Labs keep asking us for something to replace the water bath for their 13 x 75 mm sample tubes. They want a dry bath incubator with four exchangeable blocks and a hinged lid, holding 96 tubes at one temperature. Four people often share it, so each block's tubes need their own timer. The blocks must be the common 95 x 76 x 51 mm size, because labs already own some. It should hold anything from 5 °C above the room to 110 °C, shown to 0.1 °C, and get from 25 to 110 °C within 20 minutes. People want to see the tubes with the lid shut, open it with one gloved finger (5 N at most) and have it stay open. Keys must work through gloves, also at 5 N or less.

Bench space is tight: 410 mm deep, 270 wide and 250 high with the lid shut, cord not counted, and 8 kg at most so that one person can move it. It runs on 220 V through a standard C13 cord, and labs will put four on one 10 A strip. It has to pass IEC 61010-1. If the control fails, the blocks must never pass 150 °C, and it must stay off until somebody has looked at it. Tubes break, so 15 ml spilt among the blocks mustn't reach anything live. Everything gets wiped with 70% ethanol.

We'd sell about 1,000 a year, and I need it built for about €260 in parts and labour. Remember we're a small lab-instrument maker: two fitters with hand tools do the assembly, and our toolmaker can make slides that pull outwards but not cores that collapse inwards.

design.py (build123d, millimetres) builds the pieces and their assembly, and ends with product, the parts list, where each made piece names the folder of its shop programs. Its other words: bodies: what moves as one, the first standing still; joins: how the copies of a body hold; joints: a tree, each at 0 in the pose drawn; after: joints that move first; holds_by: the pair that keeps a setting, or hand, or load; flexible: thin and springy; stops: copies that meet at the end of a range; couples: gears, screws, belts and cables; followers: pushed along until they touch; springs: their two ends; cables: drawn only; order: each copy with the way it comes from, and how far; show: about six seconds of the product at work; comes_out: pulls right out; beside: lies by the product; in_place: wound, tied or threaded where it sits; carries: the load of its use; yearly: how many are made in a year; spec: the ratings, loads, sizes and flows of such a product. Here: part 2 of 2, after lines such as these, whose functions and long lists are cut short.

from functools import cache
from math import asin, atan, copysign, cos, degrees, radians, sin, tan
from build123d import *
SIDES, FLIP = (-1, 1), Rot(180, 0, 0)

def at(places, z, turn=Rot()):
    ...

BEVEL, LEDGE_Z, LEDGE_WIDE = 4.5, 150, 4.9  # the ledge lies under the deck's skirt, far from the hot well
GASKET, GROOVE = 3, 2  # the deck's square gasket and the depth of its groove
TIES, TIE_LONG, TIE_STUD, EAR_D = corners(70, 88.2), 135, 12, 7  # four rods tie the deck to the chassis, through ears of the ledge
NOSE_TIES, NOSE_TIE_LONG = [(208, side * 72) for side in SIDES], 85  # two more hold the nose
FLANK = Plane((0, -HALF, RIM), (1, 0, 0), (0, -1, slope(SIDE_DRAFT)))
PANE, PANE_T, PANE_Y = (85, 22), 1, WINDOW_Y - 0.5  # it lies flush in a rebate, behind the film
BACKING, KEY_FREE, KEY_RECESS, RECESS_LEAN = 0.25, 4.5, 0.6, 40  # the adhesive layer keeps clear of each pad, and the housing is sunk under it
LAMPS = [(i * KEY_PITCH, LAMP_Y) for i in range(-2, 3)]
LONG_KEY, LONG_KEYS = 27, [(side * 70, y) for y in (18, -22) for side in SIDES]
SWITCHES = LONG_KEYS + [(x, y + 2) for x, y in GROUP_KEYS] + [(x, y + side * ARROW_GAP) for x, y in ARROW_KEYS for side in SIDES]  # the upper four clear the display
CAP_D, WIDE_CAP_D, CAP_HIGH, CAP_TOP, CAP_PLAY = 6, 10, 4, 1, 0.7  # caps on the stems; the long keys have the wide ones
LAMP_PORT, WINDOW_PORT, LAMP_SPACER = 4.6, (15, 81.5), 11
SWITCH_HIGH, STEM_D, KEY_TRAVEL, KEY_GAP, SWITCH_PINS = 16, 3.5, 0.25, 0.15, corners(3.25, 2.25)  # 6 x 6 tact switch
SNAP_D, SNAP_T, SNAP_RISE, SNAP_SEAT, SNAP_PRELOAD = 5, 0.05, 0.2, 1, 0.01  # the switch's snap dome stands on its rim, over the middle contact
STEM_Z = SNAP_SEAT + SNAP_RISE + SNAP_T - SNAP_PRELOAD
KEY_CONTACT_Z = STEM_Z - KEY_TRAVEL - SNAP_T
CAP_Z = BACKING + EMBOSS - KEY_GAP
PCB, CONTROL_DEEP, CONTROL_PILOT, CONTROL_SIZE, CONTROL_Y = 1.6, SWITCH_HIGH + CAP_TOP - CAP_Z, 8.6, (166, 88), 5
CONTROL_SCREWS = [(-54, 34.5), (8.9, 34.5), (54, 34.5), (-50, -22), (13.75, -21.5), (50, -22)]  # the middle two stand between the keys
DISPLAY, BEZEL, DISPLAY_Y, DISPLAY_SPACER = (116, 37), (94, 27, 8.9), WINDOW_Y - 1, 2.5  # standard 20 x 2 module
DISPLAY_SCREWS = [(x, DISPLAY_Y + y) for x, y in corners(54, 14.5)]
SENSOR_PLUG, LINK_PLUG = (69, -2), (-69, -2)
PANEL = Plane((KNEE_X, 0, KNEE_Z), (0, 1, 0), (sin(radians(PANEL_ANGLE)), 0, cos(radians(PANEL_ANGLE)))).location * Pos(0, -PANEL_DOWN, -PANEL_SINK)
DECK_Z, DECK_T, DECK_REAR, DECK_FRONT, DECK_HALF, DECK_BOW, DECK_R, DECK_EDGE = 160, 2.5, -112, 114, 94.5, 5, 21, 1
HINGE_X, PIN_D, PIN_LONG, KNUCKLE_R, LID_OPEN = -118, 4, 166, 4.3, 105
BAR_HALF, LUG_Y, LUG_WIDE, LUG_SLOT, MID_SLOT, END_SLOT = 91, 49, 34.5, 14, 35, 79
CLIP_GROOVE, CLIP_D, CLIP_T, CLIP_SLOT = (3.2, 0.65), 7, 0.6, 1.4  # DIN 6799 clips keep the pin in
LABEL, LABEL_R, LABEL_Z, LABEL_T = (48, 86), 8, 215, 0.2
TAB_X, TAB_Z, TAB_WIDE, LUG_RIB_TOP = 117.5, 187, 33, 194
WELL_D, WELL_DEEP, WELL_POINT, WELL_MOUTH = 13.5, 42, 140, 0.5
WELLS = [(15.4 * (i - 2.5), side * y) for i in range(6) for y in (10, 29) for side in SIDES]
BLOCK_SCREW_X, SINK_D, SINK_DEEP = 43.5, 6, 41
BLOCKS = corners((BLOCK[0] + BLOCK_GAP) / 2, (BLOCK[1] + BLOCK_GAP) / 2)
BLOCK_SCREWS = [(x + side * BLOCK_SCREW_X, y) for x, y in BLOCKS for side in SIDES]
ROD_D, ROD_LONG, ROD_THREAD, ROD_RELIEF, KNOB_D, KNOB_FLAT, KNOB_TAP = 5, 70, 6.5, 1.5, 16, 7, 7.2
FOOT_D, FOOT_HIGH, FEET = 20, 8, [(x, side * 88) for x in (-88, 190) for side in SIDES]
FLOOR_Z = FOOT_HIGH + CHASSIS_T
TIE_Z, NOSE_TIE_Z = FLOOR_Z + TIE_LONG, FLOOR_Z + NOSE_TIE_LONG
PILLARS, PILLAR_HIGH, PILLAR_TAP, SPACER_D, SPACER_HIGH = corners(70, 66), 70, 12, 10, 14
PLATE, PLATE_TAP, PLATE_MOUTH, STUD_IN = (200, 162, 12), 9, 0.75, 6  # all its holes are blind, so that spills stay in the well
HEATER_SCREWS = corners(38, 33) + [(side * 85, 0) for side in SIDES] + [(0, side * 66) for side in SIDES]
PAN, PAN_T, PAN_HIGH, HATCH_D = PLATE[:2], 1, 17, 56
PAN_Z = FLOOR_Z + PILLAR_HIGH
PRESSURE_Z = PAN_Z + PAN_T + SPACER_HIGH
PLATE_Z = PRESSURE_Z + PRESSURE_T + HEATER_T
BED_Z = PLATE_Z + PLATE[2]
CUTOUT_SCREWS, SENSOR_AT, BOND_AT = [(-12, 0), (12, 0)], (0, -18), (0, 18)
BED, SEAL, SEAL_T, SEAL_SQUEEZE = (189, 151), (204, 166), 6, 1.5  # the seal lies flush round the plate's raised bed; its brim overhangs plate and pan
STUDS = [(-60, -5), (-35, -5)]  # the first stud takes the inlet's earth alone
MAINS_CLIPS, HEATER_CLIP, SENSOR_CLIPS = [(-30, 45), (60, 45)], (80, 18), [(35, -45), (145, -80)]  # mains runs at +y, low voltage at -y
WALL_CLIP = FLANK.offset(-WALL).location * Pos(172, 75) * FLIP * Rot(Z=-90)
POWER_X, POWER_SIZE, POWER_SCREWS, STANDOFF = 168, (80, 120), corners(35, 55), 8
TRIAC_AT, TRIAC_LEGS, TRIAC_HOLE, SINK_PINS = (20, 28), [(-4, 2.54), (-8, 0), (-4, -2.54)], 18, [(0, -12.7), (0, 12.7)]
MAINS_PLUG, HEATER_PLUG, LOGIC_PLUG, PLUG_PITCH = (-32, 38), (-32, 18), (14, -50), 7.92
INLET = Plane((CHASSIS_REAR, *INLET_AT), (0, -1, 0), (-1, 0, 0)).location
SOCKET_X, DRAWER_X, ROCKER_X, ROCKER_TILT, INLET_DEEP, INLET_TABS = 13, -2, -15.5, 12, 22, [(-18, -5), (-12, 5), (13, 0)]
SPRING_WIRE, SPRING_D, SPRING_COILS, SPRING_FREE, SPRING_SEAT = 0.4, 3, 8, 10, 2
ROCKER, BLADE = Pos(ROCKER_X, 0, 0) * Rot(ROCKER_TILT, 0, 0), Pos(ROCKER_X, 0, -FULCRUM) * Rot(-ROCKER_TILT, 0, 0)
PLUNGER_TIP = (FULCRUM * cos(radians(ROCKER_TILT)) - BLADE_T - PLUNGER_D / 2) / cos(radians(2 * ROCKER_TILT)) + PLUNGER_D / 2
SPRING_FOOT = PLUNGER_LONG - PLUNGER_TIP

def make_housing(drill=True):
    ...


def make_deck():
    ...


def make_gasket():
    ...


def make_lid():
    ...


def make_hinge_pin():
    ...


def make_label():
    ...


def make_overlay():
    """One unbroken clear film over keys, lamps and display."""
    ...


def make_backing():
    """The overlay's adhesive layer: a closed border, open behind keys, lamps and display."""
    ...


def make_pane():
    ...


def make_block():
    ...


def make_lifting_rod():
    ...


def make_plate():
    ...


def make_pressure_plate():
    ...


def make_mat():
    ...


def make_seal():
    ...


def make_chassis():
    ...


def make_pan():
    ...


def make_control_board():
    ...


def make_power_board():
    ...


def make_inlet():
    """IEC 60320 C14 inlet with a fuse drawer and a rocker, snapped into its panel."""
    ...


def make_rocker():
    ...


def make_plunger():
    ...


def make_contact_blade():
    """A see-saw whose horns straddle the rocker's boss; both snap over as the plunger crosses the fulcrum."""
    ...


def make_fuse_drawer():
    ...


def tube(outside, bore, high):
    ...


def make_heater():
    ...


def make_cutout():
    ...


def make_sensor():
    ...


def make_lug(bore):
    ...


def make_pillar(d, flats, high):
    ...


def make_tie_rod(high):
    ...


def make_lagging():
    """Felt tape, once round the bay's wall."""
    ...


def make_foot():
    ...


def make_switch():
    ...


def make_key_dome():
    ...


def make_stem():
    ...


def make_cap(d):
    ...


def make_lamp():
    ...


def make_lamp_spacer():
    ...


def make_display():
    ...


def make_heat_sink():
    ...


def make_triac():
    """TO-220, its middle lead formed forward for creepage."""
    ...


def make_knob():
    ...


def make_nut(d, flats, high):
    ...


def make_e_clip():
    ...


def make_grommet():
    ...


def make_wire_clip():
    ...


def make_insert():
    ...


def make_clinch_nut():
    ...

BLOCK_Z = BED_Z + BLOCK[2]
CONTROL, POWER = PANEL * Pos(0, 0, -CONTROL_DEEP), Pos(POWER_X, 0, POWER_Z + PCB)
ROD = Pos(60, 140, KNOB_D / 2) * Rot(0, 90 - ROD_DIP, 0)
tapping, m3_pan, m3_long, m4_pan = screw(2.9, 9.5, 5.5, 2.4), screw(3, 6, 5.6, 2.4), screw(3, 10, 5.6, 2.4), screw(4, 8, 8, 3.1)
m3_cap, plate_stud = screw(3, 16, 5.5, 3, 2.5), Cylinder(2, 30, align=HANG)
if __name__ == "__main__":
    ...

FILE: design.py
    m3_nut, m4_nut, e_clip, wire_clip = make_nut(3, 5.5, 2.4), make_nut(4, 7, 3.2), make_e_clip(), make_wire_clip()
    block, spacer, foot, insert = make_block(), tube(SPACER_D, 4.4, SPACER_HIGH), make_foot(), make_insert()
    pillar, tie_rod, nose_rod = make_pillar(4, 8, PILLAR_HIGH), make_tie_rod(TIE_LONG), make_tie_rod(NOSE_TIE_LONG)
    cap, wide_cap = make_cap(CAP_D), make_cap(WIDE_CAP_D)
    switch, dome, stem, lamp, lamp_spacer = make_switch(), make_key_dome(), make_stem(), make_lamp(), make_lamp_spacer()
    display_spacer, earth_stud, lock_washer = tube(6, 3.2, DISPLAY_SPACER), tube(4, 0, 8), tube(8, 4.3, 0.5)
    clinch_nut, standoff, earth_lug = make_clinch_nut(), tube(4.2, 3, STANDOFF), make_lug(4.3)
    assembly = Compound(children=[
        Location() * make_housing(),  # Housing-1
        Location() * make_deck(),  # Deck-1
        Location() * make_lid(),  # Lid-1
        Pos(HINGE_X, 0, DECK_Z) * Rot(90, 0, 0) * make_hinge_pin(),  # Hinge pin-1
        *[Pos(HINGE_X, side * END_SLOT + CLIP_T / 2, DECK_Z) * Rot(90, 0, 0) * e_clip for side in SIDES],  # Hinge clip
        Pos(0, 0, LABEL_Z) * make_label(),  # Label-1
        *[place * block for place in at(BLOCKS, BLOCK_Z)],  # Block
        *[place * m3_cap for place in at(BLOCK_SCREWS, BLOCK_Z - SINK_DEEP)],  # Block screw
        Pos(0, 0, DECK_Z - DECK_T) * make_lagging(),  # Lagging-1
        Pos(0, 0, LEDGE_Z - GROOVE) * make_gasket(),  # Deck gasket-1
        *[place * insert for place in at(TIES, LEDGE_Z, FLIP) + at(NOSE_TIES, NOSE_TIE_Z, FLIP)],  # Insert
        PANEL * Pos(0, 0, BACKING) * make_overlay(),  # Overlay-1
        PANEL * make_backing(),  # Overlay backing-1
        PANEL * Pos(0, PANE_Y, -PANE_T) * make_pane(),  # Pane-1
        CONTROL * Pos(0, 0, -PCB) * make_control_board(),  # Control board-1
        CONTROL * Pos(0, 0, DISPLAY_SPACER) * make_display(),  # Display-1
        *[CONTROL * place * display_spacer for place in at(DISPLAY_SCREWS, 0)],  # Display spacer
        *[CONTROL * place * m3_long for place in at(DISPLAY_SCREWS, DISPLAY_SPACER + PCB)],  # Display screw
        *[CONTROL * place * m3_nut for place in at(DISPLAY_SCREWS, -PCB, FLIP)],  # Display nut
        *[CONTROL * place * switch for place in at(SWITCHES, 0)],  # Key switch
        *[CONTROL * place * dome for place in at(SWITCHES, SNAP_SEAT)],  # Key dome
        *[CONTROL * place * stem for place in at(SWITCHES, STEM_Z)],  # Key stem
        *[PANEL * place * wide_cap for place in at(LONG_KEYS, CAP_Z)],  # Wide key cap
        *[PANEL * place * cap for place in at(SWITCHES[len(LONG_KEYS):], CAP_Z)],  # Key cap
        *[CONTROL * place * lamp for place in at(LAMPS, LAMP_SPACER)],  # Lamp
        *[CONTROL * place * lamp_spacer for place in at(LAMPS, 0)],  # Lamp spacer
        *[CONTROL * place * tapping for place in at(CONTROL_SCREWS, -PCB, FLIP)],  # Control board screw
        Pos(0, 0, FOOT_HIGH) * make_chassis(),  # Chassis-1
        *[place * tie_rod for place in at(TIES, FLOOR_Z)],  # Tie rod
        *[place * nose_rod for place in at(NOSE_TIES, FLOOR_Z)],  # Nose rod
        *[place * m3_long for place in at(TIES + NOSE_TIES, FOOT_HIGH, FLIP)],  # Chassis screw
        *[place * foot for place in at(FEET, 0)],  # Foot
        *[place * clinch_nut for place in at(FEET, FLOOR_Z)],  # Clinch nut
        *[place * m4_pan for place in at(FEET, FOOT_HIGH - 3, FLIP)],  # Foot screw
        *[place * pillar for place in at(PILLARS, FLOOR_Z)],  # Pillar
        *[place * m4_pan for place in at(PILLARS, FOOT_HIGH, FLIP)],  # Pillar screw
        Pos(0, 0, PAN_Z) * make_pan(),  # Pan-1
        Pos(0, 0, PAN_Z) * make_grommet(),  # Grommet-1
        Pos(0, 0, PAN_Z + PAN_T) * make_mat(),  # Insulation mat-1
        *[place * spacer for place in at(PILLARS, PAN_Z + PAN_T)],  # Spacer
        Pos(0, 0, PLATE_Z) * make_plate(),  # Heating plate-1
        *[place * plate_stud for place in at(PILLARS, PLATE_Z + STUD_IN)],  # Plate stud
        Pos(0, 0, BED_Z - SEAL_T) * make_seal(),  # Well seal-1
        Pos(0, 0, PLATE_Z) * make_heater(),  # Heater-1
        Pos(0, 0, PRESSURE_Z) * make_pressure_plate(),  # Pressure plate-1
        *[place * m3_long for place in at(HEATER_SCREWS, PRESSURE_Z, FLIP)],  # Heater screw
        Pos(0, 0, PLATE_Z) * make_cutout(),  # Thermal cut-out-1
        *[place * m3_pan for place in at(CUTOUT_SCREWS, PLATE_Z - 0.6, FLIP)],  # Cut-out screw
        Pos(*SENSOR_AT, PLATE_Z) * make_sensor(),  # Sensor-1
        Pos(*BOND_AT, PLATE_Z) * FLIP * Rot(Z=180) * make_lug(3.2),  # Plate earth lug-1
        Pos(*BOND_AT, PLATE_Z - 0.8) * FLIP * tube(6, 3.2, 0.4),  # Plate lock washer-1
        Pos(*BOND_AT, PLATE_Z - 1.2) * FLIP * m3_pan,  # Plate earth screw-1
        *[place * earth_stud for place in at(STUDS, FOOT_HIGH)],  # Earth stud
        *[place * earth_lug for place in at(STUDS, FLOOR_Z, Rot(Z=90))],  # Earth lug
        *[place * lock_washer for place in at(STUDS, FLOOR_Z + 0.8)],  # Lock washer
        *[place * m4_nut for place in at(STUDS, FLOOR_Z + 1.3)],  # Earth nut
        *[place * wire_clip for place in at([*MAINS_CLIPS, HEATER_CLIP, *SENSOR_CLIPS], FLOOR_Z) + [WALL_CLIP]],  # Wire clip
        INLET * make_inlet(),  # Mains inlet-1
        INLET * ROCKER * make_rocker(),  # Mains rocker-1
        INLET * ROCKER * Pos(0, 0, SPRING_FOOT) * tube(SPRING_D, SPRING_D - 2 * SPRING_WIRE, SPRING_SEAT - SPRING_FOOT),  # Rocker spring-1
        INLET * ROCKER * Pos(0, 0, -PLUNGER_TIP) * make_plunger(),  # Rocker plunger-1
        INLET * BLADE * make_contact_blade(),  # Contact blade-1
        INLET * Pos(DRAWER_X, 0, 2.5) * make_fuse_drawer(),  # Fuse drawer-1
        INLET * Pos(DRAWER_X, 10, -8.5) * Rot(90, 0, 0) * tube(5, 0, 20),  # Fuse-1
        *[POWER * place * standoff for place in at(POWER_SCREWS, -PCB - STANDOFF)],  # Standoff
        POWER * Pos(0, 0, -PCB) * make_power_board(),  # Power board-1
        *[POWER * place * m3_pan for place in at(POWER_SCREWS, 0)],  # Power board screw
        POWER * Pos(*TRIAC_AT) * make_heat_sink(),  # Heat sink-1
        POWER * Pos(*TRIAC_AT) * make_triac(),  # Triac-1
        POWER * Pos(*TRIAC_AT) * Pos(-2.8, 0, TRIAC_HOLE) * Rot(0, -90, 0) * m3_pan,  # Triac screw-1
        ROD * Pos(0, 0, KNOB_FLAT + ROD_LONG / 2) * make_lifting_rod(),  # Lifting rod-1
        ROD * FLIP * make_knob(),  # Knob-1
    ])


def copies(name, count):
    return [f"{name}-{n + 1}" for n in range(count)]


def point(frame, x, y, z=0):
    return [round(v, 2) for v in (frame * Pos(x, y, z)).position]


def put(names, way=(0, 0, 1), travel=30):
    return {"put": [names] if isinstance(names, str) else names, "from": list(way), "travel": travel}


def wire(d, colour, *points):
    ways = [(Vector(*points[min(n + 1, len(points) - 1)]) - Vector(*points[max(n - 1, 0)])).normalized() for n in range(len(points))]
    return {"d": d, "finish": colour + " rubber", "through": [["frame", list(p), [round(v, 2) for v in way]] for p, way in zip(points, ways)]}


def plug(board, place, pin, *heights):
    return [point(board, place[0] + pin, place[1], z) for z in heights]


def clipped(places, lane):
    return [(x + end, y + lane, FLOOR_Z + 3.7) for x, y in places for end in (-6, 6)]


def up_the_wall(lane):
    return [point(WALL_CLIP, end, lane, 3.7) for end in (-6, 6)]


def made(folder, material, finish, **more):
    return {"folder": folder, "material": material, "finish": finish, **more}


def bought(name, finish, material, grams, *threads):
    return {"bought": name, "finish": finish, "material": material, "grams": grams, **({"threads": list(threads)} if threads else {})}


def thread(male, d, start, end):
    return {"male": male, "d": d, "pitch": {3: 0.5, 4: 0.7}[d], "from": list(start), "to": list(end)}


def tapped_ends(d, high):
    return thread(False, d, (0, 0, 0), (0, 0, PILLAR_TAP)), thread(False, d, (0, 0, high), (0, 0, high - PILLAR_TAP))


def studded(high):
    return thread(False, 3, (0, 0, 0), (0, 0, PILLAR_TAP)), thread(True, 3, (0, 0, high), (0, 0, high + TIE_STUD))


UP, DOWN = (0, 0, 1), (0, 0, -1)
OUT = [round(v, 5) for v in Plane(PANEL).z_dir]
IN = [-v for v in OUT]
KEYS, DOMES, STEMS = [copies(name, len(SWITCHES)) for name in ("Key switch", "Key dome", "Key stem")]
CAPS = copies("Wide key cap", len(LONG_KEYS)) + copies("Key cap", len(SWITCHES) - len(LONG_KEYS))
TOGGLE = f"toggle spring {SPRING_WIRE} x {SPRING_D}, {SPRING_COILS} active coils, free length {SPRING_FREE}, 1.85 N/mm"
MODULE, TACT = f"IEC C14 mains inlet with fuse drawer and rocker switch 250 V 10 A, 6 N ({TOGGLE}), for a 1.5 mm panel", "tact switch 6 x 6 x 16, 2.6 N"
LIVE, NEUTRAL, EARTH = [point(INLET, x, y, -INLET_DEEP - 7) for x, y in INLET_TABS]
MAINS_L, MAINS_N, HEATER_L, HEATER_N = [point(POWER, x, y + side * PLUG_PITCH / 2) for x, y in (MAINS_PLUG, HEATER_PLUG) for side in (1, -1)]
UNSCREW, ROOM = 360 * 13, 20

product = {
    "name": "Four-block dry bath incubator",
    "yearly": 1000,
    "pieces": {
        "Housing": made("housing", "ABS V0", "#dcdcda plastic"),
        "Deck": made("deck", "PPS-GF40", "#7d8084 plastic"),
        "Lid": made("lid", "PC", "clear #0a8fe0 plastic"),
        "Hinge pin": made("hinge_pin", "stainless spring steel 301", "stainless steel"),
        "Label": made("label", "PET", "#f0d820 plastic"),
        "Block": made("block", "aluminium 6061-T6", "aluminium"),
        "Deck gasket": made("gasket", "foam", "black rubber"),  # closed-cell EPDM sponge
        "Overlay": made("overlay", "PET", "clear #4aa5e0 plastic", flexible=True),
        "Overlay backing": made("backing", "PET", "#dcdcda plastic", flexible=True),
        "Pane": made("pane", "PC", "clear"),
        "Control board": made("control_board", "FR4", "green plastic"),
        "Power board": made("power_board", "FR4", "green plastic"),
        "Chassis": made("chassis", "steel DC01", "#2b2e33 paint"),
        "Pan": made("pan", "galvanised steel DX51D", "zinc steel"),
        "Insulation mat": made("mat", "felt", "white felt"),  # glass-fibre needle felt
        "Pressure plate": made("pressure_plate", "aluminium 5052-H32", "aluminium"),
        "Heating plate": made("plate", "aluminium 6061-T6", "aluminium"),
        "Well seal": made("seal", "silicone", "grey rubber"),  # its soft closed-cell sponge grade, self-adhesive
        "Lifting rod": made("rod", "stainless steel 303", "stainless steel"),
        "Knob": bought("DIN 319 ball knob 16, M4", "black plastic", "bakelite", 3, thread(False, 4, (0, 0, -KNOB_FLAT), (0, 0, KNOB_TAP - KNOB_FLAT))),
        "Heater": bought("mica heater plate 220 V 500 W, 195 x 157", "#b9ae98 plastic", "mica", 100),  # ordered with its cut-outs
        "Spacer": bought("steatite spacer 4.4 x 10 x 14", "white plastic", "ceramic", 2.4),
        "Lagging": bought("self-adhesive glass-fibre felt tape 45 x 4, cut to length", "white felt", "felt", 20),
        "Thermal cut-out": bought("manual-reset bimetal thermal cut-out 130 C, 250 V 10 A", "black plastic", "ceramic", 6),
        "Sensor": bought("Pt1000 temperature sensor, M3 screw-in probe", "stainless steel", "stainless steel 304", 2, thread(True, 3, (0, 0, 0), (0, 0, 6))),
        "Display": bought("LCD module 20 x 2, 116 x 37, backlit, 5 V 0.2 W", "#1a2470 plastic", "glass", 50),
        "Display spacer": bought("nylon spacer 3.2 x 6 x 2.5", "white plastic", "PA6", 0.1),
        "Lamp spacer": bought("LED spacer 4 x 11", "black plastic", "PA6", 0.1),
        "Grommet": bought("silicone edge grommet strip for 1 mm sheet, cut to length", "black rubber", "silicone", 2),
        "Wire clip": bought("self-adhesive cable clip 19 x 19", "white plastic", "PA6", 1),
        "Key switch": bought(TACT, "black plastic", "PA6-GF30", 0.3),
        "Key dome": bought(TACT, "stainless steel", "stainless spring steel 301", 0.008) | {"flexible": True},
        "Key stem": bought(TACT, "black plastic", "PA6-GF30", 0.1),
        "Key cap": bought(f"cap 6 x 4 for {TACT}", "white plastic", "ABS", 0.1),
        "Wide key cap": bought(f"cap 10 x 4 for {TACT}", "white plastic", "ABS", 0.3),
        "Lamp": bought("LED 3 mm green, long leads", "green plastic", "epoxy", 0.2),
        "Mains inlet": bought(MODULE, "black plastic", "PA6-GF30 V0", 28),
        "Mains rocker": bought(MODULE, "black plastic", "PA6-GF30 V0", 1.5),
        "Rocker spring": bought(MODULE, "steel", "spring steel", 0.08),
        "Rocker plunger": bought(MODULE, "white plastic", "PA6-GF30 V0", 0.07),
        "Contact blade": bought(MODULE, "silver", "brass C260", 0.5),
        "Fuse drawer": bought(MODULE, "black plastic", "PA6-GF30 V0", 3),
        "Fuse": bought("fuse 5 x 20, 3 A 250 V", "chrome", "glass", 1),
        "Triac": bought("triac BTA16-600B, insulated TO-220", "black plastic", "epoxy", 2),
        "Heat sink": bought("board heat sink for TO-220, 35 x 12.7 x 25.4, 14 K/W", "black paint", "aluminium 6063-T6", 14, thread(False, 3, (-1.5, 0, TRIAC_HOLE), (1.5, 0, TRIAC_HOLE))),
        "Pillar": bought("hexagon spacer M4 x 70, female both ends", "blackened steel", "free-cutting steel 11SMnPb30", 28, *tapped_ends(4, PILLAR_HIGH)),
        "Tie rod": bought("hexagon spacer M3 x 135, male and female", "blackened steel", "free-cutting steel 11SMnPb30", 28, *studded(TIE_LONG)),
        "Nose rod": bought("hexagon spacer M3 x 85, male and female", "blackened steel", "free-cutting steel 11SMnPb30", 17, *studded(NOSE_TIE_LONG)),
        "Foot": bought("screw-on rubber foot 20 x 8 with steel washer", "black rubber", "rubber", 3),
        "Earth lug": bought("crimp ring terminal M4", "tin", "copper", 1),
        "Plate earth lug": bought("crimp ring terminal M3", "tin", "copper", 0.6),
        "Lock washer": bought("DIN 6798 serrated lock washer M4", "zinc steel", "spring steel", 0.2),
        "Plate lock washer": bought("DIN 6798 serrated lock washer M3", "zinc steel", "spring steel", 0.06),
        "Block screw": {"bought": "ISO4762 M3x16", "finish": "stainless steel"},
        "Plate stud": {"bought": "ROD M4x30", "finish": "stainless steel"},
        "Hinge clip": {"bought": "DIN6799 3.2", "finish": "stainless steel"},
        "Display nut": {"bought": "ISO4032 M3"},
        "Insert": {"bought": "INSERT M3x6"},
        "Control board screw": {"bought": "TAPPING 2.9x9.5"},
        **{name + " screw": {"bought": "ISO7045 M3x10"} for name in ("Heater", "Chassis", "Display")},
        **{name + " screw": {"bought": "ISO7045 M4x8"} for name in ("Foot", "Pillar")},
        **{name + " screw": {"bought": "ISO7045 M3x6"} for name in ("Cut-out", "Plate earth", "Power board", "Triac")},
        "Clinch nut": {"bought": "CLINCH M4"},
        "Standoff": {"bought": "STANDOFF M3x8"},
        "Earth stud": {"bought": "STUD M4x8"},
        "Earth nut": {"bought": "ISO4032 M4"},
    },
    "bodies": {
        "frame": ["Chassis-1"],
        "lid": ["Lid-1", "Label-1"],
        "rocker": ["Mains rocker-1", "Rocker spring-1"],
        "plunger": ["Rocker plunger-1"],
        "blade": ["Contact blade-1"],
        "drawer": ["Fuse drawer-1", "Fuse-1"],
        **{f"key {n + 1}": list(pair) for n, pair in enumerate(zip(STEMS, CAPS))},
        **{f"block {n + 1}": [name] for n, name in enumerate(copies("Block", 4))},
        **{f"screw {n + 1}": [name] for n, name in enumerate(copies("Block screw", 8))},
    },
    "joins": [  # the threads of the plate studs and of the knob also take threadlocker
        ["Lagging-1", "Deck-1", "glue"],
        *[[name, host, "press"] for name, host in zip(copies("Insert", 6), ["Deck-1"] * 4 + ["Housing-1"] * 2)],  # set in hot
        *[[cap, stem, "press"] for cap, stem in zip(CAPS, STEMS)],
        ["Well seal-1", "Heating plate-1", "glue"],
        ["Grommet-1", "Pan-1", "snap"],  # the strip is pushed onto the hatch's edge
        *[[name, host, "glue"] for name, host in zip(copies("Wire clip", 6), ["Chassis-1"] * 5 + ["Housing-1"])],
        ["Label-1", "Lid-1", "glue"],
        *[["Overlay backing-1", name, "glue"] for name in ("Overlay-1", "Housing-1", "Pane-1")],
        ["Mains inlet-1", "Chassis-1", "snap"],
        ["Insulation mat-1", "Pan-1", "rests"],
        *[[name, "Chassis-1", "press"] for name in [*copies("Clinch nut", 4), *copies("Standoff", 4), *copies("Earth stud", 2)]],
        *[[name, "Control board-1", "solder"] for name in [*KEYS, *copies("Lamp", 5), "Display-1"]],
        *[[name, "Power board-1", "solder"] for name in ("Triac-1", "Heat sink-1")],
    ],
    "joints": [
        {"name": "lid", "type": "hinge", "on": "frame", "moves": "lid", "at": [HINGE_X, 0, DECK_Z], "axis": [0, -1, 0], "range": [0, LID_OPEN], "holds_by": "hand"},
        {"name": "rocker", "type": "hinge", "on": "frame", "moves": "rocker", "at": point(INLET, ROCKER_X, 0), "axis": [0, 1, 0], "range": [0, 2 * ROCKER_TILT], "holds_by": ["Rocker plunger-1", "Contact blade-1"]},
        {"name": "blade", "type": "hinge", "on": "frame", "moves": "blade", "at": point(INLET * BLADE, 0, 0), "axis": [0, -1, 0], "range": [0, 2 * ROCKER_TILT]},
        {"name": "plunger", "type": "slide", "on": "rocker", "moves": "plunger", "at": point(INLET * ROCKER, 0, 0, SPRING_FOOT), "axis": [round(v, 5) for v in Plane(INLET * ROCKER).z_dir], "range": [0, 1]},
        {"name": "drawer", "type": "slide", "on": "frame", "moves": "drawer", "at": point(INLET, DRAWER_X, 0), "axis": [-1, 0, 0], "range": [0, 20], "comes_out": True, "holds_by": ["Fuse drawer-1", "Mains inlet-1"]},
        *[{"name": f"key {n + 1}", "type": "slide", "on": "frame", "moves": f"key {n + 1}", "at": point(CONTROL, x, y, 3), "axis": IN, "range": [0, KEY_TRAVEL]} for n, (x, y) in enumerate(SWITCHES)],
        *[{"name": f"screw {n + 1}", "type": "screw", "on": "frame", "moves": f"screw {n + 1}", "at": [x, y, BED_Z], "axis": [0, 0, 1], "pitch": 0.5, "range": [0, UNSCREW], "comes_out": True, "after": {"lid": LID_OPEN}} for n, (x, y) in enumerate(BLOCK_SCREWS)],
        *[{"name": f"block {n + 1}", "type": "slide", "on": "frame", "moves": f"block {n + 1}", "at": [x, y, BED_Z], "axis": [0, 0, 1], "range": [0, 60], "comes_out": True, "holds_by": "hand", "after": {"lid": LID_OPEN, f"screw {2 * n + 1}": UNSCREW, f"screw {2 * n + 2}": UNSCREW}}
          for n, (x, y) in enumerate(BLOCKS)],  # two screws hold each block down, and the hand lifts it by the rod
    ],
    "stops": [{"joint": "lid", "at": angle, "between": ["Lid-1", "Deck-1"]} for angle in (0, LID_OPEN)]
    + [{"joint": "rocker", "at": angle, "between": ["Mains rocker-1", "Mains inlet-1"]} for angle in (0, 2 * ROCKER_TILT)]
    + [{"joint": f"block {n + 1}", "at": 0, "between": [name, "Heating plate-1"]} for n, name in enumerate(copies("Block", 4))],
    "couples": [{"follows": "blade", "drive": "rocker", "ratio": 1, "between": ["Contact blade-1", "Mains rocker-1"]}],
    "followers": [{"joint": "plunger", "between": ["Rocker plunger-1", "Contact blade-1"], "toward": -1}],
    "springs": [
        {"copy": "Rocker spring-1", "from": ["rocker", point(INLET * ROCKER, 0, 0, SPRING_SEAT)], "to": ["plunger", point(INLET * ROCKER, 0, 0, SPRING_FOOT)]},
        *[{"copy": DOMES[n], "from": ["frame", point(CONTROL, x, y, KEY_CONTACT_Z)], "to": [f"key {n + 1}", point(CONTROL, x, y, STEM_Z)]} for n, (x, y) in enumerate(SWITCHES)],
    ],
    "beside": ["Lifting rod-1", "Knob-1"],

    "cables": [  # mains wires are cut to length and clipped to the chassis; the low-voltage ones are double-insulated for 300 V, and their slack for lifting the housing lies at the -y wall
        wire(2.2, "brown", LIVE, (-60, 50, 21), *clipped(MAINS_CLIPS, 2), (112, 44, 36), (MAINS_L[0] - 3, MAINS_L[1], 33), MAINS_L),
        wire(2.2, "blue", NEUTRAL, (-60, 43, 27), *clipped(MAINS_CLIPS, -2), (112, 36, 36), (MAINS_N[0] - 3, MAINS_N[1], 33), MAINS_N),
        wire(2.2, "green", EARTH, (-66, 19, 24), (-60, 15, 14), (STUDS[0][0], STUDS[0][1] + 11, FLOOR_Z + 1.5)),
        wire(2.2, "green", (STUDS[1][0], STUDS[1][1] + 11, FLOOR_Z + 1.5), (-31, 17, 22), (-17, 14, 65), (-16, 16, 88), (BOND_AT[0] - 10, BOND_AT[1], PLATE_Z - 1.5)),
        wire(2.2, "brown", HEATER_L, (HEATER_L[0] - 3, HEATER_L[1], 33), (112, 21, 34), *clipped([HEATER_CLIP], 2)[::-1], (30, 16, 35), (0, 5, 66), (0, 5, PLATE_Z - 18)),
        wire(2.2, "white", (0, -5, PLATE_Z - 18), (3, -5, 70), (17, -7, 70), (22, -7, 80), (22, -7, PLATE_Z - 7)),
        wire(2.2, "blue", (22, 7, PLATE_Z - 7), (22, 7, 72), (42, 12, 35), *clipped([HEATER_CLIP], -2), (112, 15, 34), (HEATER_N[0] - 3, HEATER_N[1], 33), HEATER_N),
        *[wire(1.7, "white", (SENSOR_AT[0] + k, SENSOR_AT[1], PLATE_Z - 11), (k, -20, 70), (8 + k, k - 40, 28), *clipped(SENSOR_CLIPS[:1], k), (100, k - 50, 13), *clipped(SENSOR_CLIPS[1:], k),
               (195, k - 88, 30), (165, k - 92, 42), (135, k - 98, 36), *up_the_wall(k - 2.6), (160 + k, -92, 96), (150 + k, -40, 94), (150 + k, 50, 94), *plug(CONTROL, SENSOR_PLUG, k, -22, -PCB)) for k in (-0.9, 0.9)],
        *[wire(1.7, colour, *plug(POWER, LOGIC_PLUG, k, 0, 20), (196, -72, 48 + k), (165, -80, 56 + k), (130, -90, 52 + k), *up_the_wall(1.8 + 0.7 * k), (165, k - 88, 102), *plug(CONTROL, LINK_PLUG, k, -22, -PCB)) for k, colour in ((-2.5, "red"), (0, "black"), (2.5, "yellow"))],
    ],
    "order": [
        {"put": ["Chassis-1"]},
        put(copies("Clinch nut", 4)),
        put([*copies("Standoff", 4), *copies("Earth stud", 2)], DOWN),
        put(copies("Wire clip", 5)),
        put(copies("Foot", 4), DOWN),
        put(copies("Foot screw", 4), DOWN),
        {"group": "inlet", "steps": [{"put": ["Fuse drawer-1"]}, put("Fuse-1", (0, -1, 0)), put(["Mains inlet-1", "Mains rocker-1", "Rocker spring-1", "Rocker plunger-1", "Contact blade-1"], (1, 0, 0), 40)]},  # it comes wired, and only the fuse is loaded
        put("@inlet", (-1, 0, 0), 45),
        *[put(names) for names in (copies("Earth lug", 2), copies("Lock washer", 2), copies("Earth nut", 2))],
        {"group": "triac", "steps": [{"put": ["Heat sink-1"]}, put("Triac-1", (-1, 0, 0)), put("Triac screw-1", (-1, 0, 0))]},
        {"group": "power", "steps": [{"put": ["Power board-1"]}, put("@triac")]},
        put("@power"),
        put(copies("Power board screw", 4)),
        {"group": "pan", "steps": [{"put": ["Pan-1"]}, put("Grommet-1"), put("Insulation mat-1"), put(copies("Spacer", 4))]},
        {"group": "heater", "steps": [
            {"put": ["Heating plate-1"]},
            put("Well seal-1"),
            put("Heater-1", DOWN),
            put("Pressure plate-1", DOWN),
            put(copies("Heater screw", 8), DOWN),
            put(["Thermal cut-out-1", "Sensor-1", "Plate earth lug-1", *copies("Plate stud", 4)], DOWN),
            put("Plate lock washer-1", DOWN),
            put([*copies("Cut-out screw", 2), "Plate earth screw-1"], DOWN),
            put("@pan", DOWN, 45),
            put(copies("Pillar", 4), DOWN),
        ]},
        put("@heater", UP, 80),
        put(copies("Pillar screw", 4), DOWN),
        {"group": "deck", "steps": [{"put": ["Deck-1"]}, put(copies("Insert", 4), DOWN, 60), {"put": ["Lagging-1"], "in_place": "wound"}]},
        {"group": "control", "steps": [
            {"put": ["Control board-1"]},
            put([*KEYS, *DOMES, *STEMS], OUT),
            put(CAPS, OUT),
            put([*copies("Lamp spacer", 5), *copies("Display spacer", 4)], OUT),
            put([*copies("Lamp", 5), "Display-1"], OUT),
            put(copies("Display screw", 4), OUT),
            put(copies("Display nut", 4), IN),
        ]},
        {"group": "overlay", "steps": [{"put": ["Overlay-1"]}, put("Overlay backing-1", IN)]},
        {"group": "top", "steps": [
            {"put": ["Housing-1"]},
            put(copies("Insert", 6)[4:], DOWN, 110),
            put("@control", IN, 220),
            put(copies("Control board screw", 6), IN, 200),
            put("Wire clip-6", [round(-v, 5) for v in FLANK.z_dir]),
            put("Deck gasket-1"),
            put("@deck", UP, 70),
            put([*copies("Tie rod", 4), *copies("Nose rod", 2)], DOWN, 160),
            put("Pane-1", OUT),
            put("@overlay", OUT),
        ]},
        put("@top", UP, 130),
        put(copies("Chassis screw", 6), DOWN),  # meanwhile a gauge, screwed to the plate, centres the bay and holds the top down
        *[put(name, UP, 70) for name in copies("Block", 4)],
        put(copies("Block screw", 8), UP, 70),
        {"group": "lid", "steps": [{"put": ["Lid-1"]}, put("Label-1")]},
        put("@lid"),
        put("Hinge pin-1", (0, 1, 0), 200),
        put(copies("Hinge clip", 2), (-1, 0, 0)),
        {"group": "rod", "steps": [{"put": ["Lifting rod-1"]}, put("Knob-1", Plane(ROD * FLIP).z_dir)]},
        put("@rod", (0, 1, 0)),
    ],
    "show": [
        {"move": {"rocker": 2 * ROCKER_TILT}, "seconds": 0.4},
        {"move": {"lid": LID_OPEN}, "seconds": 2},
        {"move": {"lid": 0}, "seconds": 2},
        {"move": {"key 1": KEY_TRAVEL}, "seconds": 0.3},
        {"move": {"key 1": 0}, "seconds": 0.3},
        {"light": True, "seconds": 1.5},
    ],
    "carries": [{"on": copies("Block", 4), "newtons": 15}],
    "spec": {
        "volts": 220, "watts": 500, "hot": {"Heater-1": 150}, "range_c": [ROOM + 5, 110], "meets": ["water", "ethanol"],  # it only heats, from 5 above the room
        "mates": [["Block-1", "heat block"]],
        "acts": [
            {"act": "plug in the cord", "mate": "IEC C13 plug", "grip": "Mains inlet-1", "at": point(INLET, SOCKET_X, 0), "hold": "Housing-1", "by": ["socket contacts"], "curve": [[0, 0], [5, 2], [8, 30], [16, 25], [17, 50]], "source": "worked"},
            {"act": "switch on", "joint": "rocker", "from": 0, "to": 2 * ROCKER_TILT, "grip": "Mains rocker-1", "at": point(INLET * ROCKER, 0, 6.5, 5.3), "hold": "Housing-1", "by": ["Rocker spring-1", ["Rocker plunger-1", "Contact blade-1"]], "curve": [[0, 0], [0.5, 6.4], [6, 4.1], [12, 1.5], [16, 0], [23, -2.1], [24, 5]], "source": "worked"},
            {"act": "open the lid", "joint": "lid", "from": 0, "to": LID_OPEN, "grip": "Lid-1", "at": [TAB_X - 3, 0, TAB_Z], "hold": "Housing-1", "by": ["weight"], "curve": [[0, 1.1], [35, 0.7], [70, 0], [105, -0.7]], "source": "worked"},
            {"act": "undo a block screw", "joint": "screw 1", "from": 0, "to": UNSCREW, "grip": "Block screw-1", "at": [*BLOCK_SCREWS[0], BLOCK_Z - SINK_DEEP + 3], "hold": "Housing-1", "by": ["thread preload, through a 2.5 mm hex key"], "curve": [[0, 500], [30, 20], [UNSCREW, 5]], "source": "worked"},
            {"act": "screw in the lifting rod", "mate": "M4 lifting rod", "grip": "Block-1", "at": [*BLOCKS[0], BLOCK_Z], "hold": "Housing-1", "by": ["thread friction, then the rod's shoulder"], "curve": [[0, 5], [3250, 10], [3340, 300]], "source": "worked"},  # the hand turns the rod's knob
            {"act": "lift", "joint": "block 1", "from": 0, "to": 60, "grip": "Block-1", "at": [*BLOCKS[0], BLOCK_Z], "hold": "Housing-1", "by": ["weight, through the lifting rod"], "curve": [[0, 5.8], [60, 5.8]], "source": "worked"},
            {"act": "tube from hole", "mate": "13x75", "grip": "Block-3", "at": [BLOCKS[2][0] + WELLS[0][0], BLOCKS[2][1] + WELLS[0][1], BLOCK_Z], "hold": "Housing-1", "by": ["weight"], "curve": [[0, 0.15], [WELL_DEEP, 0.1]], "source": "worked"},
            {"act": "shut the lid", "joint": "lid", "from": LID_OPEN, "to": 0, "grip": "Lid-1", "at": [TAB_X - 3, 0, TAB_Z], "hold": "Housing-1", "by": ["weight"], "curve": [[105, 0.7], [70, 0], [35, -0.7], [0, -1.1]], "source": "worked"},
            {"act": "key press", "joint": "key 1", "from": 0, "to": KEY_TRAVEL, "grip": "Wide key cap-1", "at": point(PANEL, *SWITCHES[0], CAP_Z), "hold": "Housing-1", "by": ["Key dome-1"], "curve": [[0, 1.2], [0.05, 3.3], [0.1, 3.6], [0.15, 3.4], [0.24, 2.8], [KEY_TRAVEL, 4]], "source": "worked"},  # the finger presses through the overlay, which adds its own force
            {"act": "drawer", "joint": "drawer", "from": 0, "to": 20, "grip": "Fuse drawer-1", "at": point(INLET, DRAWER_X + 3, 0, 2), "hold": "Housing-1", "by": ["bought latch, prised with a screwdriver"], "curve": [[0, 0], [1, 15], [4, 4], [20, 0.5]], "source": "worked"},
        ],
    },
}
